A supplier to machine builders needs a planetary joint actuator: motor, gearing and driver in one closed body. Its customers fit it into the hips and knees of legged robots, and into light arms. The joint has to be slim. It must yield when the ground pushes the leg back, and know its output angle at switch-on without moving. It need not hold a load without power. Customers want to change the driver electronics without unsoldering the motor.

The robot supplies the fuse, the contactor and a bleeder for braking energy. The joint works outdoors in splashing water and dust.

These interfaces are fixed:
- Robot frame: pilot bore 50 H7 and eight M3 screws on a 58 mm circle. The mounting face lies 14.5 mm behind the output face.
- Optional rear bracket: four M3 screws on a 94 mm circle.
- Driven link: six M4 screws and three 3 mm dowels on a 27 mm circle, with a 17 mm pilot.
- Plugs: XT30 for power, four-way JST GH for CAN and RS485.

| Item | Target or limit |
|---|---|
| Lasting torque | 6.7 N m |
| Rated torque, five minutes | 9.5 N m at 243 rpm |
| Peak torque, two seconds | 23.09 N m |
| Top speed at 48 V | 290 rpm |
| Payload on a 200 mm link, five minutes | 4.8 kg |
| Load on output, in the middle of a 10 mm thick link | 900 N across, 225 N along the axis |
| Lost motion at output | 20 arcmin at most |
| Supply | 12 to 48 V, 312 W at rated load |
| Envelope | within a 110 mm circle, 65 mm long |
| Mass | 500 g at most |
| Protection | IP54 |
| Surroundings | −20 to +40 °C |
| Volume | 1,000 a year |

---

**What the joint has to carry**

The payload needs 4.8 × 9.81 × 0.2 = 9.4 N m, so the 9.5 N m rating covers it only with a link under 0.08 / (9.81 × 0.1) = 0.08 kg. The buyer must say whether the 4.8 kg includes the link; if not, the motor must give more. The peak of 23.09 N m sizes the teeth, pins and screws. The 900 N acts 5 mm in front of the output face and sizes the output bearings.

**Fitting motor and gears into 65 mm**

1. **The gears sit inside the stator.** In front of the motor, they would push the winding from 20.7 to 33.5 mm behind the output face. The body would grow from 55 to about 68 mm, over the limit.

2. **The rotor runs outside the stator.** The air gap is then 81 mm across. An inner rotor in the same 88.2 mm drum, with the same 10 mm of stator depth, has its gap at 68 mm. At equal force per area it gives (68/81)² = 0.70 of the torque.

3. **One stage of 8:1.** The rotor has to give 23.09 / 8 = 2.89 N m, or 71 N at the gap, which is 35 kPa over the 8 mm stack. A 5:1 stage needs 1.6 times the current and heats the winding 2.6 times as much. A second stage adds about 10 mm and uses up the length limit.

4. **Teeth 15, 45 and 105 at module 0.5.** 1 + 105/15 = 8, and (15 + 105)/3 is whole, so three planets stand evenly. The ring is fixed and the carrier is the output.

**Teeth and pins at peak torque**

5. **Hard sun and planets, tempered ring.** Each pin carries 23.09 / (3 × 0.015) = 513 N, and each mesh half of that, 257 N. Contact stress is estimated at 1,430 MPa at the sun and 540 MPa at the ring, still to be tested. Sun and planets are therefore case-hardened 16MnCr5. The ring is 42CrMo4, cut as tempered, so no quench distorts it. It slides in with 0.1 mm of play, and settles on the turning planets before its adhesive sets. Nine round lugs carry its torque.

6. **Pins held at both ends.** A pin held only in its carrier seat, which bears over 2.0 mm between the chamfers, would press on the seat's edge with 513 / (4 × 2.0) + 6 × 513 × 4.95 / (4 × 2.0²), or about 1,000 MPa, above the yield of 7075-T6. A carrier plate takes the far ends. Its holes are reamed together with the carrier's, and the two stay a pair.

**Holding the output straight**

7. **Two ball bearings, back to back.** One bearing would take 900 N × 10 mm = 9 N m of tilt alone. A 6807 and a 6707, with centres 12.5 mm apart, see 1,620 N and 720 N, against static ratings of 4.1 and 1.6 kN. The clamp plate preloads them through a shim picked by measure.

8. **Pressed and bonded outer rings.** The 0.03 mm press in the aluminium nose is gone at about 75 °C, so adhesive backs it up.

**Getting the leads past the rotor**

9. **The rotor is closed at the rear.** Closed at the front, its web would have to cross the seat that holds stator and ring gear. The leads therefore run out along the front wall and back through a side tab. Their potting stays 1.1 mm clear of the rotor.

10. **A plug under the board.** Three phase leads and two thermistor leads end on five pins in an uneven pattern. The board plugs on one way only and comes off without unsoldering.

**Knowing the angle at switch-on**

11. **Two magnets, geared 28:32.** The second wheel falls one turn behind the rotor in eight, which is one output turn. The two readings together give the output angle. A single sensor on the rotor would leave eight possible answers.

**Electronics, heat and water**

12. **Driver under an aluminium cover.** The MOSFETs pass their heat to it through a silicone pad. A surge diode holds the bus under 78 V; the gate driver bears 80 V. The 2 V between them has still to be proved by test. Above 53 V the controller shorts the phases, so braking heats the winding.

13. **Sealing without moulded gaskets.** The output bearings are sealed, the carrier's floor is closed, and flange sealant lies under plate and cover. Foam and butyl close the socket opening.

**Making 1,000 a year**

- Housing, carrier, carrier plate, clamp plate, rotor hub, gear cover: turned aluminium, milled or drilled where needed. The 1.1 mm drum wall and the bearing seats need machining in any case.
- Rear plate and driver cover: milled 6061-T6, with pocket corners of 2.2 mm radius or more.
- Sun, planets, encoder gears: turned and hobbed. The hob needs free run-out beside the teeth. Sun and planets are then hardened, with seats and bores ground.
- Ring gear: turned, milled, broached.
- Laminations: 23 stamped sheets of 0.35 mm, for 36 teeth against 42 poles.
- Rotor yoke: turned mild steel. Motor plug: milled phenolic laminate. Driver board: FR4, etched, placed and reflowed.
- Thermal pad and socket seal: die-cut.
- Bought: bearings, needle cages, pins, shims, magnets, wave spring, contacts, sockets, screws.

**Assembly and service**

1. Wind the stator, bond it on its seat and pot the leads in the tab.
2. Press in the inner output bearing. Build the carrier with planets and plate, and press it in.
3. Add front bearing, shim and clamp plate.
4. Slide in the ring gear with its adhesive still wet, and let it settle before that sets. Grease the gears and fit their cover.
5. Lower the rotor on a tool in its three M3 holes. The gear cover guides the sun before the magnets reach the stator.
6. Fit the motor plug and its pins, then the rear plate with spring and encoder wheel, then the encoder pinion.
7. Plug on the board, close the cover and seal round the sockets.

To change the driver, remove four cover screws, part the sealant, and remove four board screws.

**Check against the brief**

- Lasting and rated torque, payload: to be tested for winding heat. At 243 rpm the motor itself makes 243 × 8 / 48 = 40.5 V; whether the rest of the 48 V drives the rated current has to be worked out.
- Peak torque: to be tested. The carrier plate passes 3 × 257 × 15/15.5 = 746 N to the carrier by screw friction, and no gear floats to even out the planets' shares. At 0.15 friction the plate's three M2.5 screws must clamp with 1.7 kN each; their grade and tightening torque must be set before release.
- 290 rpm: to be tested. An estimated 48 rpm/V gives 48 × 48 / 8 = 288 rpm, 2 rpm short even without load. The controller therefore weakens the field near top speed. If the driver can use 95 % of the 48 V, it has to take off 290 × 8 / 48 − 45.6 = 2.7 V between phases, or 1.6 V in each. With 0.09 mH a phase, estimated from the gap and magnets, that takes 1.6 / (2π × 812 × 0.00009) = 3.5 A. The lasting torque takes 6.7 / 1.3 = 5.2 A, so without load the copper heats less than it does there. The test must add the heat of the sheets.
- 312 W: to be tested. 9.5 N m at 243 rpm is 242 W, so 77 % efficiency is needed. At top speed the field alternates at 812 Hz, where 0.35 mm sheets lose more than thinner ones.
- 900 N across: met on static rating, with the inner bearing at 720 of 1,600 N. The 230 N preload doesn't raise that, as 0.6 × 720 + 0.5 × 230 = 547 N is less. 225 N along the axis: to be tested.
- Lost motion: 0.1 / 3.75 / 8 rad in the meshes plus 0.01 / 15 rad in the needles is 14 arcmin. To be tested, as the teeth are not ground.
- Supply from 12 to 48 V, CAN and RS485: to be tested.
- Envelope: met, 99 of 110 mm over the lugs and 55 of 65 mm long.
- Mass: the parts add up to about 450 g, so this is the stated mass. It is under 500 g; to be weighed.
- IP54: to be tested. It depends on careful sealant work. Neither plug is watertight, so a boot over both has to be designed; it isn't in the model yet.
- −20 to +40 °C: to be tested. Above 75 °C at the nose only adhesive holds the outer rings.
- Yielding to the ground: to be tested. No brake is fitted, so a load falls when power goes. The manual that comes with each joint has to warn of this, and have a raised leg or arm propped before anyone reaches under it.
- Angle at switch-on: to be tested on the calibrated board. Neighbouring rotor turns differ by 45° at the second wheel.
- Driver change without unsoldering: met, as the board pulls off its five pins. A new board needs calibrating.
- Frame, bracket, link and plug interfaces: met as drawn: 49.96 mm nose, eight M3 on 58 mm, face at 14.5 mm; four free M3 on 94 mm; six M4 and three 3 mm dowel holes on 27 mm, 17 mm bore; XT30 and four-way GH.
- 1,000 a year: met. Turning, milling and hobbing suit this number, and the stamping die makes 23,000 laminations a year.

design.py (build123d, millimetres) builds the pieces and their assembly, and ends with product, the parts list, where each made piece names the folder of its shop programs. Part 1 of 2:

FILE: design.py
import math

from build123d import *


# HT8108-J8-2E joint actuator: outer-rotor motor, 8:1 planetary stage in the stator's bore, driver and two encoders.
# Each piece has its axis on z. A station is a distance from the output face toward the driver cover.

# Outline
body_d = 92
body_length = 44  # without the driver
lug_count, lug_circle, lug_r, lug_hole = 8, 94, 2.5, 3.2
lug_blend = 3.5
tab_reach, tab_width, tab_flank, tab_corner = 49, 11, 30, 2
lug_angles = [(k + 0.5) * 360 / lug_count for k in range(lug_count)]
screwed_lugs = [a for a in lug_angles if abs(math.cos(math.radians(a))) > 0.5]  # all eight are tapped M3; four stay free for a rear bracket

# Driver cover
cover_d, cover_flat, cover_corner, cover_chamfer = 58, 25, 6, 0.7
cover_height = 11
cover_screw_circle, cover_screw_angles = 53, [45, 135, 225, 315]
recess_d, recess_depth, recess_mouth = 4.6, 2.2, 3.2
cover_wall, column_r, room_corner = 1, 3.1, 2.2
sink_x, sink_size, sink_corner = 17.5, (5, 23), 1  # heat sink boss over the MOSFETs

# Sockets: AMASS XT30PW-M for the supply, JST GH SM04B for CAN and RS485
socket_mouth = 25.8
power_x, power_size, power_corner = 4.2, (10.2, 9, 5.2), 0.5
signal_x, signal_size = -6, (8.25, 4.05, 4.25)
power_pitch, power_pin_back, power_leg_pitch, power_leg_back = 5, 13.1, 11, 3.1
signal_pitch = 1.25

# Edges, fits and threads
edge, lead_in, wide_lead_in = 0.2, 0.3, 0.5
slip, sun_press, pin_press, yoke_press = 0.04, 0.02, 0.02, 0.08  # on the diameter
k5, n7 = 0.005, 0.01  # interference of bearing journals and of the sun bearing's seat
nose_press = 0.03  # of the output bearings in the aluminium nose: it lasts to 75 C, and they are bonded as well
g5, h7 = 0.005, 0.01  # play of the journal and the seat on which a bearing ring slides
g6 = 0.01  # play of the needles between pin and planet
magnet_play = 0.1
m2, m25, m3, m4 = 2, 2.5, 3, 4
clearance = {m2: 2.2, m25: 2.7, m4: 4.5}
pitch = {m2: 0.4, m25: 0.45, m3: 0.5, m4: 0.7}
cap_heads = {m2: (3.8, 1.5), m3: (5.5, 2.5)}  # ISO 4762: head, key
sunk_head, sunk_key = 5.6, 1.5  # ISO 10642 M2.5

# Ball bearings: bore, outside, width
front_bearing = (35, 47, 7)  # 6807-2RS C3, static rating 4.1 kN
inner_bearing = (35, 44, 5)  # 6707-2RS C3, static rating 1.6 kN
bearing_gap = 6.5  # the housing's shoulder between their outer rings
preload_shim = (35.1, 38.5, 0.3)  # picked by measure from 0.1 to 0.9, to press the pair 0.02 together: about 230 N
sun_bearing = (5, 13, 4)  # 695-ZZ, static rating 430 N
rotor_bearing = (12, 18, 4)  # 6701-ZZ, C3 because the sun shaft swells its journal by 0.01
wheel_bearing = (3, 7, 3)  # 683-ZZ
wave_washer = (14.5, 17.9, 1.3)  # two turns, 2.8 free, 10 N a mm: 9 to 17 N in a gap of 1.9 to 1.1; drawn without its waves
output_journal, front_seat, inner_seat = front_bearing[0] + k5, front_bearing[1] - nose_press, inner_bearing[1] - nose_press
sun_journal, sun_bearing_seat = sun_bearing[0] - g5, sun_bearing[1] - n7
rotor_journal, rotor_seat = rotor_bearing[0] + k5, rotor_bearing[1] + h7
wheel_journal, wheel_seat = wheel_bearing[0] - slip / 2, wheel_bearing[1] + slip

# Planetary stage: 1 + 105 / 15 = 8
module, pressure_angle, shift = 0.5, 20, 0.3
backlash = 0.025  # taken off each gear; with the needles' play, 14 arcmin at the output
tooth_bevel = 0.4  # on the ends of the planets' and the ring's teeth
sun_teeth, planet_teeth, ring_teeth = 15, 45, 105
planet_angles, post_angles = [0, 120, 240], [60, 180, 300]
planet_face, planet_hub_d, planet_hub = 5, 9.6, 6.9
planet_holes, planet_hole_d, planet_hole_circle = 8, 4, 14.2  # lightening holes
cage = (4, 7, 7)  # needle cage K4x7x7; drawn as a sleeve
shim = (4.1, 8, 0.2)  # DIN 988
pin_d, pin_length, pin_seat = 4, 11.8, 2.5  # needle roller DIN 5402-3, 0.002 under at most and never longer
pin_bore, planet_bore = pin_d - pin_press, cage[1] + g6
ring_d, ring_face, ring_bore = 56.4, 5.5, 51.4
ring_lugs, ring_lug_r, ring_play = 9, 1.1, 0.1  # round lugs clock the ring and carry its torque; adhesive fills the play
ring_seat_d = ring_d + ring_play
gear_cover_d, gear_cover_wall, gear_cover_skin, gear_cover_gap = 59.8, 0.8, 0.6, 0.4
gland_play = 0.3  # the gear cover's bore over the sun's tips and the hub's collar
ratio = 1 + ring_teeth / sun_teeth
planet_orbit = module * (sun_teeth + planet_teeth) / 2

# Output: six M4 and three dowel holes on a 27 circle, pilot bore 17
output_circle, output_pilot, dowel_d = 27, 17, 3
output_angles = [60 * k for k in range(6)]
clamp_angles, dowel_angles = [30, 150, 270], [90, 210, 330]
clamp_thick, clamp_rim, clamp_spigot = 2.5, 1.2, 1.5
carrier_d, carrier_bore, carrier_hollow = 38, 20, 32
carrier_web, carrier_floor, carrier_flange = 6, 5.2, 2.5
grease_well_d, grease_well_depth, grease_well_circle, grease_well_turn = 6, 4, 24, 33  # either side of each planet pin
post_height, post_bore, post_circle, planet_room = 7.5, 22, 31, 24.2
post_thread, post_drill = 6.2, 7.2
sun_relief_d, relief = 10.5, 0.3
carrier_plate_thick = 2.5

# Mounting: eight M3, 6 deep, on a 58 circle, round the nose as a pilot for a bore of 50 H7
nose_d, mount_circle, mount_thread, mount_drill = 50, 58, 6, 7
mount_boss_d, mount_root_d, mount_blend = 6, 50.6, 3.2
mount_angles = lug_angles

# Motor: 36 teeth, 42 poles
stator_d, stator_bore, stator_root = 81, 61, 64
stator_seat_d = stator_bore - slip
stator_teeth, tooth_width, shoe_width, shoe_depth = 36, 2.3, 5.2, 1
sheet, sheets = 0.35, 23
key_d, key_circle, key_angle, stator_turn = 2, 61.4, 90, 3
coil_build, coil_from, coil_to = 1.5, 32.4, 39.2  # 16 turns of 0.55 wire
link_bore, link_d, link_height = 65.6, 70, 1.8  # links between the coils, with the star point
bead = (2, 1.6, 1.6)  # thermistor
poles, air_gap, magnet_thick, magnet_length, magnet_angle = 42, 0.3, 1.5, 8, 6.4
yoke_wall, yoke_length = 1.2, 10.2
hub_rim, hub_web, hub_shoulder, hub_shoulder_d = 1.2, 1.8, 2.3, 13.6
hub_dish_d, hub_slope = 79.8, 30
spokes, spoke_width, window_bore, window_d, window_corner = 6, 4.5, 24, 78, 3.2
jack_circle, jack_angles = 22, [0, 120, 240]  # three M3 in the hub, clear of its bearing, for the tool that lowers the rotor against the magnets' pull
sun_collar_d, sun_collar, sun_face, sun_neck_d, sun_seat_d, sun_seat = 6.2, 0.5, 6.5, 6.4, 5, 9
sun_flats, sun_bevel = 4, 0.5  # two flats clock the sun in the hub and carry the torque; they are pressed like its round
sun_across = sun_flats + sun_press
stack = sheets * sheet
yoke_bore = stator_d + 2 * (air_gap + magnet_thick)
yoke_d = yoke_bore + 2 * yoke_wall

# Encoders: the wheel falls one turn behind the rotor in eight, so the two angles together give the output's
pinion_teeth, wheel_teeth, encoder_face, pinion_bore = 28, 32, 2, 9
encoder_backlash = 0.05  # taken off each gear
wheel_boss_d, wheel_collar_d, wheel_collar = 6, 4.2, 1.4
encoder_magnet = (6, 2.5)
wheel_magnet = (3, 2)  # small, so that its stray field turns the rotor's reading by only 0.5 degrees
wheel_y = module * (pinion_teeth + wheel_teeth) / 2

# Housing
front_shoulder_d, inner_shoulder_d, shoulder_rib = 44.8, 42, 1.2
drum_d, drum_bore, drum_corner, front_wall, inner_wall = 90.4, 88.2, 0.8, 1.2, 2
lug_depth, rim_depth, register_d, register_depth = 8, 3, 88.6, 2
ring_ledge_d, stator_ledge_d = 53.8, 62.2
channel_reach, channel_width, channel_corner = 47.9, 10.4, 2.7  # way for the leads in the tab
foot_slot, foot_depth = (4, 12), 10  # undercut in that channel, into which the motor plug's foot slides

# Rear plate
plate_thick, plate_skin, spigot_bore, spigot_height = 3, 1, 86.4, 1.5
rib_width, pocket_d, pocket_bore, wheel_pocket_bore, pocket_corner = 4.4, 86, 24, 52, 2.7
boss_height, rotor_boss_d, wheel_boss_seat_d, boss_blend = 4, 20.6, 12, 2.7
rotor_lip_d, wheel_lip_d, wheel_well_d, wheel_lip = 16.2, 5.5, 10, 1
gear_room_d, gear_room_depth = 19, 1.4
window_x, window_size = 23.6, (7.2, 14.8)  # the motor plug comes up here
spacer_spot_d, spacer_spot = 4.1, 0.5  # spot faces that locate the board's spacers

# Motor plug: five pins in an uneven pattern, so that the board goes on one way only
plug_screws, plug_length = [(window_x, -10.2), (window_x, 10.2)], 25.4
plug_play, plug_thick, plug_width, plug_shroud, plug_wall, plug_corner = 0.1, 3.5, 10, 1.5, 1.3, 1.6
saddle_x, saddle_r, saddle_width, saddle_corner = 45.4, 4, 9, 1.1  # the leads bend over it
phase_pads, phase_pin_d, phase_socket = [(23, -4.4), (23, -0.8), (23, 4.4)], 1.5, (2.5, 3)  # socket: barrel, flange
sensor_pads, sensor_pin_d, sensor_socket = [(25.9, 0.8), (25.9, 2.8)], 0.8, (1.25, 1.6)
contact_length, contact_seat, contact_play = 12, 2.7, 0.05
socket_length, socket_flange, socket_play = 4.5, 0.5, 0.1
phase_hole, sensor_hole = phase_socket[0] + socket_play, sensor_socket[0] + socket_play

# Driver board
board_thick, board_gap, board_lift = 1.6, 0.4, 3
board_screw_circle, board_spacer_d, tongue_width = 40, 4, 22
fet_height, pad_thick, pad_squeeze = 1, 2, 0.4
seal_thick, seal_width, seal_corner = 4.2, 4, 0.5  # 4 of foam on its adhesive tape, squeezed by 30 %
phase_lanes, phase_d = [-3.6, 0, 3.6], 1.6  # the leads, side by side in the tab
sensor_lanes, sensor_d = [1.2, 2.4], 0.6
power_hole, power_leg_hole = 1.9, 1
lead_x, lead_bend = 46.4, 5.2
potting_from, potting_length, potting_x = 27, 3.5, 44.6

# Stations
z_nose, z_mount, z_wall, z_ring, z_stator, z_hub = 1, 14.5, 19, 23.5, 24, 34.2
z_gears, z_wheel_end = 43, 45.2  # underside of the encoder gears, top of the wheel and its magnet
z_hub_end = 44.7  # top of the hub and its magnet, which clear the sensor when a knock presses the wave washer solid
z_front_bearing = clamp_rim + preload_shim[2]
z_shoulder = z_front_bearing + front_bearing[2]
z_inner_bearing = z_shoulder + bearing_gap
z_flange = z_inner_bearing + inner_bearing[2]
z_floor = z_flange + carrier_flange
z_posts = z_floor + post_height
z_sun = z_floor - sun_bearing[2]
z_seat = z_stator + magnet_length
z_plate = body_length - plate_thick
z_board = body_length + board_lift
z_parts = z_board + board_thick
z_sink = z_parts + fet_height + pad_thick - pad_squeeze
z_wheel = z_plate - boss_height
z_rotor_bearing = z_hub + hub_shoulder
z_spring = z_rotor_bearing + rotor_bearing[2]
z_gear_cover = z_posts + carrier_plate_thick + gear_cover_gap
z_foot = z_plate - foot_depth
z_skin = body_length - plate_skin

UP = (Align.CENTER, Align.CENTER, Align.MIN)
DOWN = (Align.CENTER, Align.CENTER, Align.MAX)


def polar(r, angle):
    return r * math.cos(math.radians(angle)), r * math.sin(math.radians(angle))


def circle_of(d, angles):
    return [polar(d / 2, a) for a in angles]


def tip_d(teeth, x=0):
    return module * (teeth + 2 + 2 * x)


def half_section(corners):
    """Half of a turned piece, from corners (diameter, z). A third number chamfers a corner, or rounds it if negative."""
    with BuildSketch(Plane.XZ) as section:
        Polygon(*[(c[0] / 2, c[1]) for c in corners], align=None)
        for d, z, size in (c for c in corners if len(c) == 3):
            corner = section.vertices().sort_by_distance((d / 2, z, 0))[0]
            if size > 0:
                chamfer(corner, size)
            else:
                fillet(corner, -size)
    return section.sketch


def on_circle(sketch, d):
    return [v for v in sketch.vertices() if abs(math.hypot(v.X, v.Y) - d / 2) < 1e-4]


def half_tooth(teeth, x, thinner, r):
    """Half the angle that an involute tooth with profile shift x takes up at radius r."""
    alpha = math.radians(pressure_angle)
    here = math.acos(min(1, module * teeth / 2 * math.cos(alpha) / r))
    at_pitch = (math.pi / 2 + 2 * x * math.tan(alpha) - thinner / module) / teeth
    return math.degrees(at_pitch + math.tan(alpha) - alpha - math.tan(here) + here)


def gear_outline(teeth, x=0, inner=False, play=backlash):
    """Involute teeth with round roots, the first on +x. With inner, the hole of a ring gear, a gap on +x."""
    r_pitch, r_tip = module * teeth / 2, tip_d(teeth, x) / 2
    if inner:
        bottom, start, top, thinner = ring_bore / 2, ring_bore / 2, r_tip + module / 4, -play
    else:
        bottom, top, thinner = r_tip - 2.25 * module, r_tip, play
        start = max(bottom + 0.4 * module, r_pitch * math.cos(math.radians(pressure_angle)))
    flank = [(r, half_tooth(teeth, x, thinner, r)) for r in (start + (r_tip - start) * f for f in (0, 0.15, 0.5, 1))]
    step = 360 / teeth
    rising, falling = [polar(r, -a) for r, a in flank], [polar(r, a) for r, a in reversed(flank)]
    with BuildLine() as tooth:
        Spline(*rising)
        ThreePointArc(rising[-1], (top, 0), falling[0])
        Spline(*falling)
        ThreePointArc(falling[-1], polar(bottom, step / 2), polar(start, step - flank[0][1]))
    with BuildSketch() as outline:
        add(Face(Wire([e.rotate(Axis.Z, k * step) for k in range(teeth) for e in tooth.edges()])))
    return outline.sketch


def body_outline(d, lugs):
    """A round of diameter d with the side tab, and with or without the lugs."""
    foot = drum_bore / 2 - 1
    spread = tab_width / 2 + (tab_reach - foot) * math.tan(math.radians(tab_flank))
    with BuildSketch() as outline:
        Circle(d / 2)
        Polygon((foot, -spread), (tab_reach, -tab_width / 2), (tab_reach, tab_width / 2), (foot, spread), align=None)
        if lugs:
            with Locations(*circle_of(lug_circle, lug_angles)):
                Circle(lug_r)
        fillet(on_circle(outline, d), lug_blend)
        fillet(outline.vertices().group_by(Axis.X)[-1], tab_corner)
    return outline.sketch


def lead_channel():
    length = 2 * (channel_reach - drum_bore / 2) + channel_corner
    with BuildSketch() as channel:
        with Locations((channel_reach - length / 2, 0)):
            RectangleRounded(length, channel_width, channel_corner)
    return channel.sketch


def foot_outline(inset=0):
    with BuildSketch() as slot:
        with Locations((channel_reach - foot_slot[0] / 2, 0)):
            SlotOverall(foot_slot[1] - 2 * inset, foot_slot[0] - 2 * inset, rotation=90)
    return slot.sketch


def ring_outline(grown=0):
    """The ring gear's rim with its lugs or, grown by half the play, its seat."""
    with BuildSketch() as rim:
        Circle(ring_d / 2 + grown)
        with PolarLocations(ring_d / 2, ring_lugs):
            Circle(ring_lug_r + grown)
        fillet(on_circle(rim, ring_d + 2 * grown), ring_lug_r - grown)
    return rim.sketch


def mount_outline():
    """The mounting face: a ledge round the nose, and a boss for each screw."""
    with BuildSketch() as face:
        Circle(mount_root_d / 2)
        with PolarLocations(0, len(mount_angles) // 2, mount_angles[0], 180):
            SlotCenterToCenter(mount_circle, mount_boss_d)
        fillet(on_circle(face, mount_root_d), mount_blend)
    return face.sketch


# The housing's bores, from the rear rim to the inner output bearing, and on from there to the nose
housing_bores = [
    (register_d, z_plate, lead_in), (register_d, z_plate - register_depth), (drum_bore, z_plate - register_depth),
    (drum_bore, z_seat), (ring_seat_d, z_seat, lead_in), (ring_seat_d, z_ring), (ring_ledge_d, z_ring),
    (ring_ledge_d, z_wall + inner_wall), (inner_seat, z_wall + inner_wall, wide_lead_in), (inner_seat, z_inner_bearing), (inner_shoulder_d, z_inner_bearing)]
nose_bores = [
    (inner_shoulder_d, z_inner_bearing - shoulder_rib), (front_bearing[1], z_inner_bearing - shoulder_rib), (front_bearing[1], z_shoulder + shoulder_rib),
    (front_shoulder_d, z_shoulder + shoulder_rib), (front_shoulder_d, z_shoulder), (front_seat, z_shoulder)]
housing_nose = [(nose_d - slip, z_nose, lead_in), (nose_d - slip, z_mount)]


def make_housing():
    """Drum, bearing nose with the mounting face, and the seat that has the ring gear inside it and the stator outside."""
    drum, lugs, rim, mount = body_outline(drum_d, False), body_outline(drum_d, True), body_outline(body_d, True), mount_outline()
    channel, slot, ring_seat = lead_channel(), foot_outline(), ring_outline(ring_play / 2)
    nose = half_section([(0, z_nose), *housing_nose, (0, z_mount)])
    bores = half_section([(0, z_plate), (register_d + 2 * lead_in, z_plate), (register_d, z_plate - lead_in), *housing_bores[1:], *nose_bores,
                          (front_seat, z_nose + lead_in), (front_seat + 2 * lead_in, z_nose), (0, z_nose)])
    motor_room = half_section([
        (drum_bore, z_seat), (drum_bore, z_wall + front_wall), (stator_ledge_d, z_wall + front_wall), (stator_ledge_d, z_stator),
        (stator_seat_d, z_stator), (stator_seat_d, z_seat - lead_in), (stator_seat_d - 2 * lead_in, z_seat)])
    with BuildPart() as housing:
        with BuildSketch(Plane.XY.offset(z_wall)):
            add(drum)
        extrude(amount=z_plate - z_wall)
        chamfer(housing.edges().group_by(Axis.Z)[0], drum_corner)
        for outline, depth in ((lugs, lug_depth), (rim, rim_depth)):
            with BuildSketch(Plane.XY.offset(z_plate)):
                add(outline)
            extrude(amount=-depth)
        with BuildSketch(Plane.XY.offset(z_mount)):
            add(mount)
        extrude(amount=z_wall - z_mount)
        revolve(nose, Axis.Z)
        with BuildSketch(Plane.XY.offset(z_ring)):
            add(ring_seat)
        extrude(amount=z_plate, mode=Mode.SUBTRACT)
        revolve(bores, Axis.Z, mode=Mode.SUBTRACT)
        revolve(motor_room, Axis.Z, mode=Mode.SUBTRACT)
        for way, z in ((channel, z_wall + front_wall), (slot, z_foot)):
            with BuildSketch(Plane.XY.offset(z)):
                add(way)
            extrude(amount=z_plate, mode=Mode.SUBTRACT)
        with Locations((0, 0, z_plate)), Locations(*circle_of(lug_circle, lug_angles)):
            Hole(m3 / 2, lug_depth)
        with Locations((0, 0, z_mount)), Locations(*circle_of(mount_circle, mount_angles)):
            Cylinder(m3 / 2, mount_thread, align=UP, mode=Mode.SUBTRACT)
            Cylinder((m3 - pitch[m3]) / 2, mount_drill, align=UP, mode=Mode.SUBTRACT)
        with Locations((*polar(key_circle / 2, key_angle + stator_turn), z_seat)):
            Cylinder(key_d / 2, z_seat - z_stator, align=DOWN, mode=Mode.SUBTRACT)
    return housing.part


def plate_boss():
    with BuildSketch() as boss:
        Circle(rotor_boss_d / 2)
        with Locations((0, wheel_y)):
            Circle(wheel_boss_seat_d / 2)
        fillet([v for v in on_circle(boss, rotor_boss_d) if v.Y > 1], boss_blend)
    return boss.sketch


def plate_pockets():
    """Four bays between the ribs; the right one runs on into the tab and holds the leads."""
    channel = lead_channel()
    with BuildSketch() as wheel_land:
        Circle(wheel_pocket_bore / 2)
        Rectangle(body_d, body_d, rotation=cover_screw_angles[0], align=(Align.MIN, Align.MIN), mode=Mode.INTERSECT)
    with BuildSketch() as bays:
        Circle(pocket_d / 2)
        Circle(pocket_bore / 2, mode=Mode.SUBTRACT)
        with PolarLocations(0, 2, cover_screw_angles[0], 180):
            Rectangle(body_d, rib_width, mode=Mode.SUBTRACT)
        add(wheel_land.sketch, mode=Mode.SUBTRACT)
        fillet([v for v in bays.vertices() if abs(v.Y) > 1], pocket_corner)
        add(channel)
    return bays.sketch


def gear_room():
    with BuildSketch() as room:
        with Locations((0, wheel_y / 2)):
            SlotCenterToCenter(wheel_y, gear_room_d, rotation=90)
    return room.sketch


def lead_window(inset=0):
    with BuildSketch() as window:
        with Locations((window_x, 0)):
            RectangleRounded(window_size[0] - 2 * inset, window_size[1] - 2 * inset, room_corner - inset)
    return window.sketch


board_holes = circle_of(board_screw_circle, cover_screw_angles)
plate_taps = circle_of(cover_screw_circle, cover_screw_angles) + board_holes
rotor_seat_floor = z_spring + wave_washer[2] - z_plate


def make_rear_plate():
    """Closes the drum and carries the rotor's rear bearing. Its joint face is z = 0."""
    outline, boss, bays, room, window = body_outline(body_d, True), plate_boss(), plate_pockets(), gear_room(), lead_window()
    channel = lead_channel()
    spigot = half_section([(spigot_bore, 0), (spigot_bore, -spigot_height), (register_d - slip, -spigot_height, lead_in), (register_d - slip, 0)])
    with BuildPart() as plate:
        extrude(outline, plate_thick, dir=(0, 0, 1))
        chamfer(plate.edges().group_by(Axis.Z)[-1], edge)
        extrude(bays, plate_thick - plate_skin, dir=(0, 0, 1), mode=Mode.SUBTRACT)
        revolve(spigot, Axis.Z)
        extrude(channel, spigot_height, dir=(0, 0, -1), mode=Mode.SUBTRACT)
        extrude(boss, boss_height, dir=(0, 0, -1))
        with BuildSketch(Plane.XY.offset(plate_thick)):
            add(room)
        extrude(amount=-gear_room_depth, mode=Mode.SUBTRACT)
        extrude(window, plate_thick, dir=(0, 0, 1), mode=Mode.SUBTRACT)
        with Locations(Plane(origin=(0, 0, -boss_height), z_dir=(0, 0, -1))):
            CounterBoreHole(rotor_lip_d / 2, rotor_seat / 2, boss_height + rotor_seat_floor)
            CounterSinkHole(rotor_seat / 2, rotor_seat / 2 + wide_lead_in, boss_height, 90)
        with Locations(Plane(origin=(0, wheel_y, -boss_height), z_dir=(0, 0, -1))):
            CounterBoreHole(wheel_lip_d / 2, wheel_seat / 2, wheel_bearing[2])
            CounterSinkHole(wheel_seat / 2, wheel_seat / 2 + lead_in, wheel_bearing[2], 90)
        with Locations((0, wheel_y, wheel_bearing[2] + wheel_lip - boss_height)):
            Cylinder(wheel_well_d / 2, plate_thick, align=UP, mode=Mode.SUBTRACT)
        with Locations(*circle_of(lug_circle, lug_angles)):
            Hole(lug_hole / 2)
        with Locations(*plate_taps):
            Hole(m2 / 2)
        with Locations(*plug_screws):
            Hole(clearance[m2] / 2)
        with Locations((0, 0, plate_thick)), Locations(*board_holes):
            Hole(spacer_spot_d / 2, spacer_spot)
    return plate.part


def flatted_round(inset=0, corner=cover_corner):
    with BuildSketch() as shape:
        Circle(cover_d / 2 - inset)
        with Locations((0, inset - cover_flat)):
            Rectangle(cover_d, cover_d, align=(Align.CENTER, Align.MAX), mode=Mode.SUBTRACT)
        fillet(shape.vertices().group_by(Axis.Y)[0], corner)
    return shape.sketch


def cover_room(gap=0):
    """The room under the cover, between its four screw columns, less a gap all round."""
    inside = flatted_round(cover_wall + gap, room_corner - gap)
    columns = circle_of(cover_screw_circle, cover_screw_angles)
    with BuildSketch() as room:
        add(inside)
        with Locations(*columns):
            Circle(column_r + gap, mode=Mode.SUBTRACT)
        fillet([v for v in room.vertices() if any(abs(math.dist((v.X, v.Y), c) - column_r - gap) < 1e-4 for c in columns)], room_corner - gap)
    return room.sketch


def sink_outline():
    with BuildSketch() as sink:
        with Locations((sink_x, 0)):
            RectangleRounded(*sink_size, sink_corner)
    return sink.sketch


# Steps of the opening in the cover's flat: left, right, height
cover_opening = [
    (-tongue_width / 2 - edge, tongue_width / 2 + edge, z_parts - body_length + edge),
    (signal_x - signal_size[0] / 2 - edge, power_x + power_size[0] / 2 + edge, z_parts - body_length + signal_size[2] + edge),
    (power_x - power_size[0] / 2 - edge, power_x + power_size[0] / 2 + edge, cover_height - cover_wall)]


def make_driver_cover():
    outline, room, sink = flatted_round(), cover_room(), sink_outline()
    with BuildPart() as cover:
        extrude(outline, cover_height, dir=(0, 0, 1))
        chamfer(cover.edges().group_by(Axis.Z)[-1], cover_chamfer)
        extrude(room, cover_height - cover_wall, dir=(0, 0, 1), mode=Mode.SUBTRACT)
        with BuildSketch(Plane.XY.offset(z_sink - body_length)):
            add(sink)
        extrude(amount=body_length + cover_height - cover_wall - z_sink)
        for left, right, height in cover_opening:
            with Locations(((left + right) / 2, -cover_flat, 0)):
                Box(right - left, 4 * cover_wall, height, align=UP, mode=Mode.SUBTRACT)
        with Locations((0, 0, cover_height)):
            with PolarLocations(cover_screw_circle / 2, len(cover_screw_angles), cover_screw_angles[0]):
                CounterBoreHole(clearance[m2] / 2, recess_d / 2, recess_depth)
                CounterSinkHole(clearance[m2] / 2, recess_d / 2 + edge, recess_depth, 90)
                Box(recess_d, recess_mouth, recess_depth, align=(Align.MIN, Align.CENTER, Align.MAX), mode=Mode.SUBTRACT)
    return cover.part


def plug_head():
    with BuildSketch() as head:
        with Locations((window_x, 0)):
            SlotOverall(plug_length, window_size[0] - 2 * plug_play, rotation=90)
    return head.sketch


def plug_trough():
    """Round the pins, and open toward the tab."""
    with BuildSketch() as trough:
        with Locations((window_x - window_size[0] / 2 + plug_play + plug_wall, 0)):
            RectangleRounded(2 * window_size[0], window_size[1] - 2 * (plug_play + plug_wall), plug_corner, align=(Align.MIN, Align.CENTER))
    return trough.sketch


def plug_tray():
    head = plug_head()
    with BuildSketch() as tray:
        add(head)
        with Locations((window_x, 0)):
            Rectangle(saddle_x - window_x, plug_width, align=(Align.MIN, Align.CENTER))
        fillet([v for v in tray.vertices() if abs(abs(v.Y) - plug_width / 2) < 1e-4 and v.X < saddle_x - 1], plug_corner)
    return tray.sketch


def plug_foot():
    """Its ears run in the tab's undercut, and the leads pass behind its web."""
    slot = foot_outline(plug_play)
    with BuildSketch() as foot:
        add(slot)
        with Locations((saddle_x, 0)):
            RectangleRounded(2 * foot_slot[0], saddle_width, saddle_corner, align=(Align.MIN, Align.CENTER), mode=Mode.SUBTRACT)
    return foot.sketch


z_plug_foot, z_plug_tray, z_saddle, z_shroud = z_foot + 2 * plug_play, z_plate - plug_thick, z_plate - saddle_r, body_length + plug_shroud


def make_motor_plug():
    """Stands in the tab and reaches in over the rotor: it carries the leads and holds their pins under the board. Built on its stations."""
    tray, head, shroud, trough, foot = plug_tray(), plug_head(), lead_window(plug_play), plug_trough(), plug_foot()
    with BuildPart() as plug:
        with BuildSketch(Plane.XY.offset(z_plate)):
            add(tray)
        extrude(amount=-plug_thick)
        with BuildSketch(Plane.XY.offset(z_plate)):
            add(tray)
            add(foot, mode=Mode.INTERSECT)
        extrude(amount=-saddle_r)
        with BuildSketch(Plane.XZ):
            with Locations((saddle_x - saddle_r, z_saddle)):
                Rectangle(2 * saddle_r, 2 * saddle_r, align=Align.MIN)
                Circle(saddle_r, mode=Mode.SUBTRACT)
        extrude(amount=plug_width, both=True, mode=Mode.SUBTRACT)
        with BuildSketch(Plane.XY.offset(z_plug_foot)):
            add(foot)
        extrude(amount=z_saddle - z_plug_foot)
        for outline, top in ((head, z_skin), (shroud, z_shroud)):
            with BuildSketch(Plane.XY.offset(z_plate)):
                add(outline)
            extrude(amount=top - z_plate)
        chamfer(plug.edges().group_by(Axis.Z)[-1], wide_lead_in)
        with BuildSketch(Plane.XY.offset(z_plate)):
            add(trough)
        extrude(amount=z_shroud - z_plate, mode=Mode.SUBTRACT)
        with Locations((0, 0, z_skin)), Locations(*plug_screws):
            Hole(m2 / 2)
        for places, d in ((phase_pads, phase_pin_d), (sensor_pads, sensor_pin_d)):
            with Locations((0, 0, z_plate)), Locations(*places):
                Cylinder((d + contact_play) / 2, contact_seat, align=DOWN, mode=Mode.SUBTRACT)
    return plug.part


# The carrier stands on its stations: outside from the front, then the gear side, then the front bores
carrier_outside = [(output_journal, clamp_thick, lead_in), (output_journal, z_flange), (carrier_d, z_flange), (carrier_d, z_posts, edge)]
carrier_gear_side = [
    (post_bore, z_posts), (post_bore, z_floor), (sun_bearing_seat, z_floor, lead_in), (sun_bearing_seat, z_sun),
    (sun_relief_d, z_sun), (sun_relief_d, z_sun - relief)]
carrier_front_side = [
    (carrier_hollow, z_floor - carrier_floor), (carrier_hollow, clamp_thick + carrier_web),
    (carrier_bore, clamp_thick + carrier_web), (carrier_bore, clamp_thick, lead_in)]
pin_holes = circle_of(2 * planet_orbit, planet_angles)
grease_wells = circle_of(grease_well_circle, [a + side * grease_well_turn for a in planet_angles for side in (-1, 1)])


def make_carrier():
    """The output shaft: hollow journal, closed floor, and three posts between the planets."""
    section = half_section([*carrier_outside, *carrier_gear_side, (0, z_sun - relief), (0, z_floor - carrier_floor), *carrier_front_side])
    with BuildPart() as carrier:
        revolve(section, Axis.Z)
        with Locations((0, 0, z_floor)), Locations(*pin_holes):
            Cylinder(planet_room / 2, post_height, align=UP, mode=Mode.SUBTRACT)
            CounterBoreHole((pin_d - 0.2) / 2, pin_bore / 2, pin_seat, pin_seat + 0.5)
            CounterSinkHole(pin_bore / 2, pin_d / 2 + edge, pin_seat, 90)
        with Locations((0, 0, z_floor)), Locations(*grease_wells):
            Cylinder(grease_well_d / 2, grease_well_depth, align=DOWN, mode=Mode.SUBTRACT)
        with Locations((0, 0, z_posts)), Locations(*circle_of(post_circle, post_angles)):
            CounterBoreHole((m25 - pitch[m25]) / 2, m25 / 2, post_thread, post_drill)
        with Locations((0, 0, clamp_thick)):
            for d, angles in ((m4, output_angles), (m25, clamp_angles), (dowel_d, dowel_angles)):
                with Locations(*circle_of(output_circle, angles)):
                    Cylinder(d / 2, carrier_web, align=UP, mode=Mode.SUBTRACT)
    return carrier.part


def make_carrier_plate():
    """Holds the far ends of the planet pins. Their holes go through, so that one reamer passes the plate and goes on into the carrier."""
    with BuildPart() as plate:
        Cylinder(carrier_d / 2, carrier_plate_thick, align=UP)
        Hole(post_bore / 2)
        with Locations(*pin_holes):
            Hole(pin_bore / 2)
        chamfer(plate.edges().filter_by(GeomType.CIRCLE), edge)
        with Locations((0, 0, carrier_plate_thick)), Locations(*circle_of(post_circle, post_angles)):
            CounterSinkHole(clearance[m25] / 2, sunk_head / 2, carrier_plate_thick, 90)
    return plate.part


clamp_step_d = front_bearing[0] - 2 * slip
clamp_outside = [
    (carrier_bore - slip, clamp_thick + clamp_spigot, lead_in), (carrier_bore - slip, clamp_thick), (clamp_step_d, clamp_thick, lead_in),
    (clamp_step_d, clamp_rim), (preload_shim[1], clamp_rim, edge), (preload_shim[1], 0, lead_in)]


def make_clamp_plate():
    """The output face. It lies flat on the carrier's end, and only its rim reaches the shim on the front bearing."""
    section = half_section([*clamp_outside, (output_pilot, 0, lead_in), (output_pilot, clamp_thick + clamp_spigot, edge)])
    with BuildPart() as plate:
        revolve(section, Axis.Z)
        with Locations(*circle_of(output_circle, output_angles)):
            Hole(clearance[m4] / 2)
        with Locations(*circle_of(output_circle, dowel_angles)):
            Hole((dowel_d + 0.2) / 2)
        for x, y in circle_of(output_circle, clamp_angles):
            with Locations(Plane(origin=(x, y, 0), z_dir=(0, 0, -1))):
                CounterSinkHole(clearance[m25] / 2, sunk_head / 2, clamp_thick, 90)
    return plate.part


def make_ring_gear():
    """Slides in over the planets, bevelled ends first. It is cut from steel as tempered, and no quench or press fit bends it."""
    rim, teeth = ring_outline(), gear_outline(ring_teeth, -shift, inner=True)
    with BuildPart() as ring:
        extrude(rim, ring_face, dir=(0, 0, 1))
        chamfer(ring.edges().group_by(Axis.Z)[0], edge)
        with Locations(Plane(origin=(0, 0, 0), z_dir=(0, 0, -1))):
            CounterSinkHole(ring_bore / 2 - edge, ring_bore / 2 + tooth_bevel, ring_face, 90)
        extrude(teeth, ring_face, dir=(0, 0, 1), mode=Mode.SUBTRACT)
    return ring.part


gland_d = tip_d(sun_teeth, shift)
gear_cover_spigot, gear_cover_bore = ring_seat_d - slip, gland_d + gland_play
z_gear_cover_end, z_gear_cover_top = z_ring + ring_face + 2 * slip, z_gear_cover + gear_cover_skin
gear_cover_outside = [(gear_cover_spigot, z_gear_cover_end, edge), (gear_cover_spigot, z_seat), (gear_cover_d, z_seat), (gear_cover_d, z_gear_cover_top, wide_lead_in)]
gear_cover_inside = [(gear_cover_spigot - 2 * gear_cover_wall, z_gear_cover_end), (gear_cover_spigot - 2 * gear_cover_wall, z_gear_cover), (gear_cover_bore, z_gear_cover)]


def make_gear_cover():
    """Keeps the grease from the motor and the ring gear in its seat. Its bore guides the sun, and with it the rotor, into the stator. Built on its stations."""
    section = half_section([*gear_cover_outside, (gear_cover_bore, z_gear_cover_top, edge), *reversed(gear_cover_inside)])
    with BuildPart() as cover:
        revolve(section, Axis.Z)
    return cover.part


planet_step = (planet_hub - planet_face) / 2


def make_planet():
    """Its ground bore is the needles' outer race."""
    teeth, tip = gear_outline(planet_teeth, -shift), tip_d(planet_teeth, -shift)
    blank = half_section([
        (planet_bore, 0, edge), (planet_hub_d, 0), (planet_hub_d, planet_step), (tip + 2 * edge, planet_step, tooth_bevel + edge),
        (tip + 2 * edge, planet_hub - planet_step, tooth_bevel + edge), (planet_hub_d, planet_hub - planet_step), (planet_hub_d, planet_hub), (planet_bore, planet_hub, edge)])
    with BuildPart() as planet:
        revolve(blank, Axis.Z)
        extrude(teeth, planet_hub, dir=(0, 0, 1), mode=Mode.INTERSECT)
        with PolarLocations(planet_hole_circle / 2, planet_holes):
            Hole(planet_hole_d / 2)
    return planet.part


sun_teeth_from = sun_bearing[2] + sun_collar
sun_teeth_to = sun_teeth_from + sun_face
sun_shoulder = z_seat - z_sun
sun_length = sun_shoulder + sun_seat


def make_sun_shaft():
    """The front ends of its teeth are bevelled, to find the planets as the rotor is lowered in."""
    teeth, tip = gear_outline(sun_teeth, shift), tip_d(sun_teeth, shift)
    tooth_ends = half_section([
        (tip - 2 * (sun_bevel + edge), sun_teeth_from - edge), (tip + 2 * edge, sun_teeth_from - edge), (tip + 2 * edge, sun_teeth_from + sun_bevel + edge)])
    section = half_section([
        (0, 0), (sun_journal, 0, lead_in), (sun_journal, sun_bearing[2]), (sun_collar_d, sun_bearing[2]), (sun_collar_d, sun_teeth_from),
        (sun_neck_d, sun_teeth_from), (sun_neck_d, sun_shoulder), (sun_seat_d + sun_press, sun_shoulder), (sun_seat_d + sun_press, sun_length, lead_in), (0, sun_length)])
    with BuildPart() as sun:
        revolve(section, Axis.Z)
        with BuildSketch(Plane.XY.offset(sun_teeth_from)):
            add(teeth)
        extrude(amount=sun_face)
        revolve(tooth_ends, Axis.Z, mode=Mode.SUBTRACT)
        with Locations((0, 0, sun_shoulder)), PolarLocations(sun_across / 2, 2):
            Box(sun_seat_d, 2 * sun_seat_d, sun_seat, align=(Align.MIN, Align.CENTER, Align.MIN), mode=Mode.SUBTRACT)
    return sun.part


def hub_windows():
    with BuildSketch() as windows:
        Circle(window_d / 2)
        Circle(window_bore / 2, mode=Mode.SUBTRACT)
        with PolarLocations(0, spokes // 2, 0, 180):
            Rectangle(yoke_d, spoke_width, mode=Mode.SUBTRACT)
        fillet(windows.vertices(), window_corner)
    return windows.sketch


hub_length = z_hub_end - z_hub
hub_lip = z_hub - z_seat
hub_lip_d = hub_dish_d + 2 * hub_lip * math.tan(math.radians(hub_slope))
magnet_seat_d = encoder_magnet[0] + magnet_play
hub_back = [
    (pinion_bore - slip, hub_length, lead_in), (pinion_bore - slip, z_gears - z_hub), (rotor_journal, z_gears - z_hub, lead_in),
    (rotor_journal, hub_shoulder), (hub_shoulder_d, hub_shoulder), (hub_shoulder_d, hub_web), (yoke_d, hub_rim, edge), (yoke_d, 0)]


def hub_bore():
    with BuildSketch() as bore:
        Circle(sun_seat_d / 2)
        Rectangle(sun_flats, 2 * sun_seat_d, mode=Mode.INTERSECT)
    return bore.sketch


def make_rotor_hub():
    """The rotor's spoked bell. Its collar runs in the gear cover; its boss carries the rear bearing, the encoder pinion and the rotor's encoder magnet."""
    windows, bore = hub_windows(), hub_bore()
    section = half_section([
        *hub_back, (yoke_bore + yoke_press, 0), (yoke_bore + yoke_press, -hub_lip, lead_in), (hub_lip_d, -hub_lip), (hub_dish_d, 0),
        (gland_d, 0), (gland_d, -hub_lip, lead_in), (0, -hub_lip),
        (0, hub_length - encoder_magnet[1]), (magnet_seat_d, hub_length - encoder_magnet[1]), (magnet_seat_d, hub_length)])
    with BuildPart() as hub:
        revolve(section, Axis.Z)
        extrude(windows, hub_shoulder, dir=(0, 0, 1), mode=Mode.SUBTRACT)
        with Locations(Plane(origin=(0, 0, -hub_lip), z_dir=(0, 0, -1))):
            CounterSinkHole(sun_flats / 2 - edge, sun_seat_d / 2 + edge, hub_lip, 90)
        extrude(bore, hub_length, dir=(0, 0, 1), both=True, mode=Mode.SUBTRACT)
        with Locations(*circle_of(jack_circle, jack_angles)):
            Hole(m3 / 2)
    return hub.part


def make_rotor_yoke():
    with BuildPart() as yoke:
        Cylinder(yoke_d / 2, yoke_length, align=UP)
        Hole(yoke_bore / 2)
        chamfer(yoke.edges().filter_by(GeomType.CIRCLE), edge)
    return yoke.part


def lamination_outline():
    shoe_foot = stator_d / 2 - shoe_depth
    with BuildSketch() as core:
        Circle(stator_root / 2)
        with PolarLocations(0, stator_teeth):
            Rectangle(stator_d / 2, tooth_width, align=(Align.MIN, Align.CENTER))
        with PolarLocations(shoe_foot, stator_teeth):
            Rectangle(2 * shoe_depth, shoe_width, align=(Align.MIN, Align.CENTER))
        Circle(stator_d / 2, mode=Mode.INTERSECT)
        Circle(stator_bore / 2, mode=Mode.SUBTRACT)
        with Locations(polar(key_circle / 2, key_angle)):
            Circle((key_d - 0.1) / 2)
    return core.sketch


def make_lamination():
    outline = lamination_outline()
    with BuildPart() as lamination:
        extrude(outline, sheet, dir=(0, 0, 1))
    return lamination.part


def make_encoder_pinion():
    teeth = gear_outline(pinion_teeth, play=encoder_backlash)
    with BuildPart() as pinion:
        extrude(teeth, encoder_face, dir=(0, 0, 1))
        Hole(pinion_bore / 2)
        chamfer([e for e in pinion.edges().filter_by(GeomType.CIRCLE) if abs(e.radius - pinion_bore / 2) < 1e-4], edge)
    return pinion.part


wheel_length = z_wheel_end - z_wheel
wheel_teeth_from = z_gears - z_wheel
wheel_stub = [
    (wheel_journal, 0, lead_in), (wheel_journal, wheel_bearing[2]), (wheel_collar_d, wheel_bearing[2]),
    (wheel_collar_d, wheel_bearing[2] + wheel_collar), (wheel_boss_d, wheel_bearing[2] + wheel_collar)]
wheel_pocket_d = wheel_magnet[0] + magnet_play


def make_encoder_wheel():
    """Runs on its own stub, and holds the output encoder's magnet."""
    teeth = gear_outline(wheel_teeth, play=encoder_backlash)
    section = half_section([
        (0, 0), *wheel_stub, (wheel_boss_d, wheel_length), (wheel_pocket_d, wheel_length),
        (wheel_pocket_d, wheel_length - wheel_magnet[1]), (0, wheel_length - wheel_magnet[1])])
    with BuildPart() as wheel:
        revolve(section, Axis.Z)
        with BuildSketch(Plane.XY.offset(wheel_teeth_from)):
            add(teeth)
            Circle(wheel_boss_d / 2, mode=Mode.SUBTRACT)
        extrude(amount=encoder_face)
    return wheel.part


def board_outline():
    """With a tongue for the sockets."""
    room = cover_room(board_gap)
    with BuildSketch() as outline:
        add(room)
        with Locations((0, -cover_flat)):
            Rectangle(tongue_width, seal_width, align=(Align.CENTER, Align.MIN))
        fillet([v for v in outline.vertices() if abs(abs(v.X) - tongue_width / 2) < 1e-4], 0.6)
    return outline.sketch


power_pins = [(power_x + side * power_pitch / 2, power_pin_back - socket_mouth) for side in (-1, 1)]
power_legs = [(power_x + side * power_leg_pitch / 2, power_leg_back - socket_mouth) for side in (-1, 1)]


def make_driver_board():
    outline = board_outline()
    with BuildPart() as board:
        extrude(outline, board_thick, dir=(0, 0, 1))
        for d, places in ((clearance[m2], board_holes), (phase_hole, phase_pads), (sensor_hole, sensor_pads),
                          (power_hole, power_pins), (power_leg_hole, power_legs)):
            with Locations(*places):
                Hole(d / 2)
    return board.part


def make_thermal_pad():
    with BuildPart() as pad:
        with BuildSketch():
            RectangleRounded(*sink_size, sink_corner)
        extrude(amount=pad_thick)
    return pad.part


seal_length = cover_opening[0][1] - cover_opening[0][0]


def make_socket_seal():
    """Shuts the cover's opening under the board."""
    with BuildPart() as seal:
        with BuildSketch():
            RectangleRounded(seal_length, seal_width, seal_corner)
        extrude(amount=seal_thick)
    return seal.part


# Bought parts

def make_coil():
    """Lies along x, round the first tooth, with the stack from z = 0."""
    with BuildPart() as coil:
        with BuildSketch(Plane.YZ.offset(coil_from)):
            with Locations((0, stack / 2)):
                RectangleRounded(tooth_width + 2 * coil_build, stack + 2 * coil_build, coil_build)
                Rectangle(tooth_width, stack, mode=Mode.SUBTRACT)
        extrude(amount=coil_to - coil_from)
    return coil.part


def make_coil_links():
    with BuildPart() as links:
        Cylinder(link_d / 2, link_height, align=DOWN)
        Hole(link_bore / 2)
        fillet(links.edges().filter_by(GeomType.CIRCLE), 0.5)
    return links.part


def make_thermistor():
    with BuildPart() as thermistor:
        Box(*bead, align=DOWN)
        fillet(thermistor.edges().filter_by(Axis.X), 0.4)
    return thermistor.part


def make_rotor_magnet():
    with BuildPart() as magnet:
        with BuildSketch(Plane.XZ):
            with Locations((yoke_bore / 2, 0)):
                Rectangle(magnet_thick, magnet_length, align=(Align.MAX, Align.MIN))
        revolve(axis=Axis.Z, revolution_arc=magnet_angle)
    return magnet.part


def make_pin(d, length, end):
    with BuildPart() as pin:
        Cylinder(d / 2, length, align=UP)
        chamfer(pin.edges().filter_by(GeomType.CIRCLE), end)
    return pin.part


def make_sleeve(bore, d, length):
    with BuildPart() as sleeve:
        Cylinder(d / 2, length, align=UP)
        Hole(bore / 2)
    return sleeve.part


def make_inner_ring(bore, d, width):
    rim = bore + 0.32 * (d - bore)
    section = half_section([(bore, 0, 0.15), (rim, 0), (rim, width), (bore, width, 0.15)])
    with BuildPart() as ring:
        revolve(section, Axis.Z)
    return ring.part


def make_outer_ring(bore, d, width):
    """With the balls and both seals, which lie a little below its faces."""
    inside, rim, sunk = bore + 0.32 * (d - bore) + 0.1, bore + 0.72 * (d - bore), 0.2
    section = half_section([
        (inside, sunk), (rim, sunk), (rim, 0), (d, 0, 0.15), (d, width, 0.15), (rim, width), (rim, width - sunk), (inside, width - sunk)])
    with BuildPart() as ring:
        revolve(section, Axis.Z)
    return ring.part


def make_cap_screw(d, length):
    head, key = cap_heads[d]
    section = half_section([(0, -length), (d, -length, 0.12 * d), (d, 0), (head, 0), (head, d, 0.09 * d), (0, d)])
    with BuildPart() as screw:
        revolve(section, Axis.Z)
        with BuildSketch(Plane.XY.offset(d)):
            RegularPolygon(key / 2, 6, major_radius=False)
        extrude(amount=-0.55 * d, mode=Mode.SUBTRACT)
    return screw.part


def make_countersunk_screw(d, length):
    section = half_section([(0, -length), (d, -length, 0.1 * d), (d, (d - sunk_head) / 2), (sunk_head, 0), (0, 0)])
    with BuildPart() as screw:
        revolve(section, Axis.Z)
        with BuildSketch():
            RegularPolygon(sunk_key / 2, 6, major_radius=False)
        extrude(amount=-0.44 * d, mode=Mode.SUBTRACT)
    return screw.part


def make_power_socket():
    """XT30PW-M, lying on z = 0 with its mouth at y = 0. The bevelled side of its hollow keys the plug."""
    width, depth, height = power_size
    with BuildPart() as socket:
        Box(width, depth, height, align=(Align.CENTER, Align.MIN, Align.MIN))
        fillet(socket.edges().filter_by(Axis.Y), power_corner)
        with BuildSketch(Plane.XZ) as mouth:
            with Locations((0, height / 2)):
                Rectangle(width - 1.2, height - 1.2)
            chamfer(mouth.vertices().group_by(Axis.X)[0], 1.1)
        extrude(amount=-6.2, mode=Mode.SUBTRACT)
        for side in (-1, 1):
            with BuildSketch(Plane.XZ.offset(-1)):
                with Locations((side * power_pitch / 2, height / 2)):
                    Circle(1)
            extrude(amount=-power_pin_back)
            with Locations((side * power_pitch / 2, power_pin_back, height / 2)):
                Cylinder(power_hole / 2 - 0.05, height / 2 + 2.6, align=DOWN)
            with Locations((side * power_leg_pitch / 2, power_leg_back, 0)):
                Box(1, 2, 1.2, align=UP)
                Cylinder(power_leg_hole / 2 - 0.05, board_thick, align=DOWN)
    return socket.part


def make_signal_socket():
    """JST GH SM04B, lying on z = 0 with its mouth at y = 0; the slot in its roof takes the plug's latch."""
    width, depth, height = signal_size
    with BuildPart() as socket:
        Box(width, depth, height, align=(Align.CENTER, Align.MIN, Align.MIN))
        with Locations((0, 0, 0.5)):
            Box(width - 2, 3.2, 2.4, align=(Align.CENTER, Align.MIN, Align.MIN), mode=Mode.SUBTRACT)
            Box(3, 3.2, height - 1, align=(Align.CENTER, Align.MIN, Align.MIN), mode=Mode.SUBTRACT)
        with GridLocations(signal_pitch, 0, 4, 1):
            with Locations((0, 1, 1.4)):
                Box(0.25, depth - 1, 0.6, align=(Align.CENTER, Align.MIN, Align.MIN))
            with Locations((0, depth, 0)):
                Box(0.25, 0.9, 0.3, align=(Align.CENTER, Align.MIN, Align.MIN))
    return socket.part


def make_sealant():
    """Fills what the board's tongue and the sockets leave of the cover's opening. The board's underside is z = 0."""
    with BuildPart() as sealant:
        with BuildSketch(Plane.XZ):
            for left, right, height in cover_opening:
                with Locations((left, 0)):
                    Rectangle(right - left, height - board_lift, align=Align.MIN)
            Rectangle(tongue_width, board_thick, align=(Align.CENTER, Align.MIN), mode=Mode.SUBTRACT)
            with Locations((signal_x, board_thick)):
                Rectangle(signal_size[0], signal_size[2], align=(Align.CENTER, Align.MIN), mode=Mode.SUBTRACT)
            with Locations((power_x, board_thick)):
                RectangleRounded(power_size[0], power_size[2], power_corner, align=(Align.CENTER, Align.MIN), mode=Mode.SUBTRACT)
        extrude(amount=-cover_wall)
    return sealant.part


def make_lead_potting():
    """Fixes the five leads in the tab, clear of the rotor."""
    channel = lead_channel()
    with BuildPart() as potting:
        with BuildSketch():
            add(channel)
            with Locations((potting_x, 0)):
                Rectangle(body_d, body_d, align=(Align.MAX, Align.CENTER), mode=Mode.SUBTRACT)
            for lanes, d in ((phase_lanes, phase_d), (sensor_lanes, sensor_d)):
                with Locations(*[(lead_x, y) for y in lanes]):
                    Circle((d + slip) / 2, mode=Mode.SUBTRACT)
        extrude(amount=potting_length)
    return potting.part


def make_pin_socket(pin, barrel, flange):
    """Open at both ends, with its flange and funnel under a board whose underside is z = 0. Drawn without its spring fingers."""
    top = socket_length - socket_flange
    section = half_section([(pin, -socket_flange, (flange - pin) / 3), (flange, -socket_flange), (flange, 0), (barrel, 0), (barrel, top), (pin, top)])
    with BuildPart() as socket:
        revolve(section, Axis.Z)
    return socket.part


POSE = Location((0, body_length, body_d / 2), (90, 0, 0))
AXIS = [0, -1, 0]


def at(z, xy=(0, 0), turn=0):
    return POSE * Location((*xy, z), (0, 0, turn))


def facing_front(z, xy):
    return at(z, xy) * Location((0, 0, 0), (180, 0, 0))


def point(x, y, z):
    return [x, body_length - z, body_d / 2 + y]


def lead(start_x, lane, pad, pin):
    """From the winding out along the front wall, back through the tab, over the plug's saddle, and in to its pin."""
    front, back = z_stator - coil_build - link_height / 2, z_skin - phase_d / 2 - edge
    way = [((start_x, lane, front), (1, 0)), ((lead_x - lead_bend, lane, front), (1, 0)), ((lead_x, lane, front + lead_bend), (0, 1)),
           ((lead_x, lane, back - lead_bend), (0, 1)), ((lead_x - lead_bend, lane, back), (-1, 0)),
           ((window_x + window_size[0], pad[1], back), (-1, 0)), ((pad[0] + pin / 2, pad[1], back), (-1, 0))]
    return [["housing", point(*place), [dx, -dz, 0]] for place, (dx, dz) in way]


def copies(name, count):
    return [f"{name}-{k + 1}" for k in range(count)]


def from_back(*names, travel=50):
    return {"put": list(names), "from": AXIS, "travel": travel}


def from_front(*names, travel=50):
    return {"put": list(names), "from": [0, 1, 0], "travel": travel}

if __name__ == "__main__":
    lamination, coil, rotor_magnet, planet = make_lamination(), make_coil(), make_rotor_magnet(), make_planet()
    planet_pin, planet_shim = make_pin(pin_d, pin_length, 0.3), make_sleeve(*shim)
    needle_cage = make_sleeve(cage[0] + g6, planet_bore, cage[2])
    board_spacer = make_sleeve(clearance[m2], board_spacer_d, board_lift + spacer_spot)
    phase_pin, sensor_pin = make_pin(phase_pin_d, contact_length, lead_in), make_pin(sensor_pin_d, contact_length, edge)
    phase_jack, sensor_jack = make_pin_socket(phase_pin_d, *phase_socket), make_pin_socket(sensor_pin_d, *sensor_socket)
    sunk_screw = make_countersunk_screw(m25, 8)
    housing_screw, cover_screw, board_screw, plug_screw = make_cap_screw(m3, 10), make_cap_screw(m2, 12), make_cap_screw(m2, 8), make_cap_screw(m2, 6)
    z_cage = z_floor + shim[2]
    bead_x = coil_to - bead[0]
    bead_y = sum(sensor_lanes) / 2

    assembly = Compound(children=[
        at(0) * make_housing(),  # Housing-1
        at(z_plate) * make_rear_plate(),  # Rear plate-1
        at(body_length) * make_driver_cover(),  # Driver cover-1
        *[at(body_length, xy) * housing_screw for xy in circle_of(lug_circle, screwed_lugs)],  # Housing screw
        *[at(body_length + cover_height - recess_depth, xy) * cover_screw for xy in circle_of(cover_screw_circle, cover_screw_angles)],  # Cover screw
        *[at(z_stator + k * sheet, turn=stator_turn) * lamination for k in range(sheets)],  # Lamination
        *[at(z_stator, turn=stator_turn + k * 360 / stator_teeth) * coil for k in range(stator_teeth)],  # Coil
        at(z_stator - coil_build) * make_coil_links(),  # Coil links-1
        at(z_stator - coil_build, (bead_x, bead_y)) * make_thermistor(),  # Thermistor-1
        at(potting_from) * make_lead_potting(),  # Lead potting-1
        at(z_ring) * make_ring_gear(),  # Ring gear-1
        at(0) * make_gear_cover(),  # Gear cover-1
        at(z_front_bearing) * make_inner_ring(*front_bearing),  # Front bearing inner ring-1
        at(z_front_bearing) * make_outer_ring(*front_bearing),  # Front bearing outer ring-1
        at(z_inner_bearing) * make_inner_ring(*inner_bearing),  # Output bearing inner ring-1
        at(z_inner_bearing) * make_outer_ring(*inner_bearing),  # Output bearing outer ring-1
        at(clamp_rim) * make_sleeve(*preload_shim),  # Preload shim-1
        at(0) * make_carrier(),  # Carrier-1
        at(0) * make_clamp_plate(),  # Clamp plate-1
        *[facing_front(0, xy) * sunk_screw for xy in circle_of(output_circle, clamp_angles)],  # Clamp screw
        *[at(z_floor - pin_seat, xy) * planet_pin for xy in pin_holes],  # Planet pin
        *[at(z, xy) * planet_shim for z in (z_floor, z_posts - shim[2]) for xy in pin_holes],  # Planet shim
        *[at(z_cage, xy) * needle_cage for xy in pin_holes],  # Needle cage
        *[at(z_floor + (post_height - planet_hub) / 2, xy, a) * planet for xy, a in zip(pin_holes, planet_angles)],  # Planet
        at(z_posts) * make_carrier_plate(),  # Carrier plate-1
        *[at(z_posts + carrier_plate_thick, xy) * sunk_screw for xy in circle_of(post_circle, post_angles)],  # Carrier screw
        at(z_sun) * make_inner_ring(*sun_bearing),  # Sun bearing inner ring-1
        at(z_sun) * make_outer_ring(*sun_bearing),  # Sun bearing outer ring-1
        at(z_sun) * make_sun_shaft(),  # Sun shaft-1
        at(z_hub) * make_rotor_hub(),  # Rotor hub-1
        at(z_hub - yoke_length) * make_rotor_yoke(),  # Rotor yoke-1
        *[at(z_stator, turn=k * 360 / poles) * rotor_magnet for k in range(poles)],  # Rotor magnet
        at(z_rotor_bearing) * make_inner_ring(*rotor_bearing),  # Rotor bearing inner ring-1
        at(z_rotor_bearing) * make_outer_ring(*rotor_bearing),  # Rotor bearing outer ring-1
        at(z_spring) * make_sleeve(*wave_washer),  # Wave washer-1
        at(z_gears) * make_encoder_pinion(),  # Encoder pinion-1
        at(z_wheel, (0, wheel_y), 180 / wheel_teeth) * make_encoder_wheel(),  # Encoder wheel-1
        at(z_wheel, (0, wheel_y)) * make_inner_ring(*wheel_bearing),  # Wheel bearing inner ring-1
        at(z_wheel, (0, wheel_y)) * make_outer_ring(*wheel_bearing),  # Wheel bearing outer ring-1
        at(z_hub_end - encoder_magnet[1]) * make_pin(*encoder_magnet, edge),  # Encoder magnet-1
        at(z_wheel_end - wheel_magnet[1], (0, wheel_y)) * make_pin(*wheel_magnet, edge),  # Wheel magnet-1
        at(0) * make_motor_plug(),  # Motor plug-1
        *[at(z_plate - contact_seat, xy) * phase_pin for xy in phase_pads],  # Phase pin
        *[at(z_plate - contact_seat, xy) * sensor_pin for xy in sensor_pads],  # Sensor pin
        *[at(body_length, xy) * plug_screw for xy in plug_screws],  # Plug screw
        *[at(body_length - spacer_spot, xy) * board_spacer for xy in board_holes],  # Board spacer
        at(z_board) * make_driver_board(),  # Driver board-1
        *[at(z_parts, xy) * board_screw for xy in board_holes],  # Board screw
        at(z_parts, (power_x, -socket_mouth)) * make_power_socket(),  # Power socket-1
        at(z_parts, (signal_x, -socket_mouth)) * make_signal_socket(),  # Signal socket-1
        *[at(z_board, xy) * phase_jack for xy in phase_pads],  # Phase socket
        *[at(z_board, xy) * sensor_jack for xy in sensor_pads],  # Sensor socket
        at(z_board, (0, -cover_flat)) * make_sealant(),  # Sealant-1
        at(z_sink - pad_thick, (sink_x, 0)) * make_thermal_pad(),  # Thermal pad-1
        at(body_length, (0, seal_width / 2 - cover_flat)) * make_socket_seal(),  # Socket seal-1
    ])

    laminations, coils, magnets = copies("Lamination", sheets), copies("Coil", stator_teeth), copies("Rotor magnet", poles)
    planets, cages, pins, shims = copies("Planet", 3), copies("Needle cage", 3), copies("Planet pin", 3), copies("Planet shim", 6)
    contacts, jacks = copies("Phase pin", 3) + copies("Sensor pin", 2), copies("Phase socket", 3) + copies("Sensor socket", 2)
    black, clear, bare, steel = "#1f1e23 anodised aluminium", "#c9ccd0 anodised aluminium", "aluminium", "steel"

    def bearing(name, bought, grams):
        return {f"{name} {ring} ring": {"bought": bought, "finish": steel, "grams": grams * share} for ring, share in (("inner", 0.4), ("outer", 0.6))}

    def rings(name):
        return f"{name} inner ring-1", f"{name} outer ring-1"

    product = {
        "name": "HT8108-J8-2E planetary joint actuator",
        "yearly": 1000,
        "part_of": "legged robot",
        "stands": False,
        "mounted": ["Housing-1"],
        "pieces": {
            "Housing": {"folder": "housing", "material": "aluminium 6061-T6", "finish": black},
            "Rear plate": {"folder": "rear_plate", "material": "aluminium 6061-T6", "finish": black},
            "Driver cover": {"folder": "driver_cover", "material": "aluminium 6061-T6", "finish": black},
            "Motor plug": {"folder": "motor_plug", "material": "phenolic laminate", "finish": "brown plastic"},
            "Lamination": {"folder": "lamination", "material": "electrical steel M270-35A", "finish": steel},
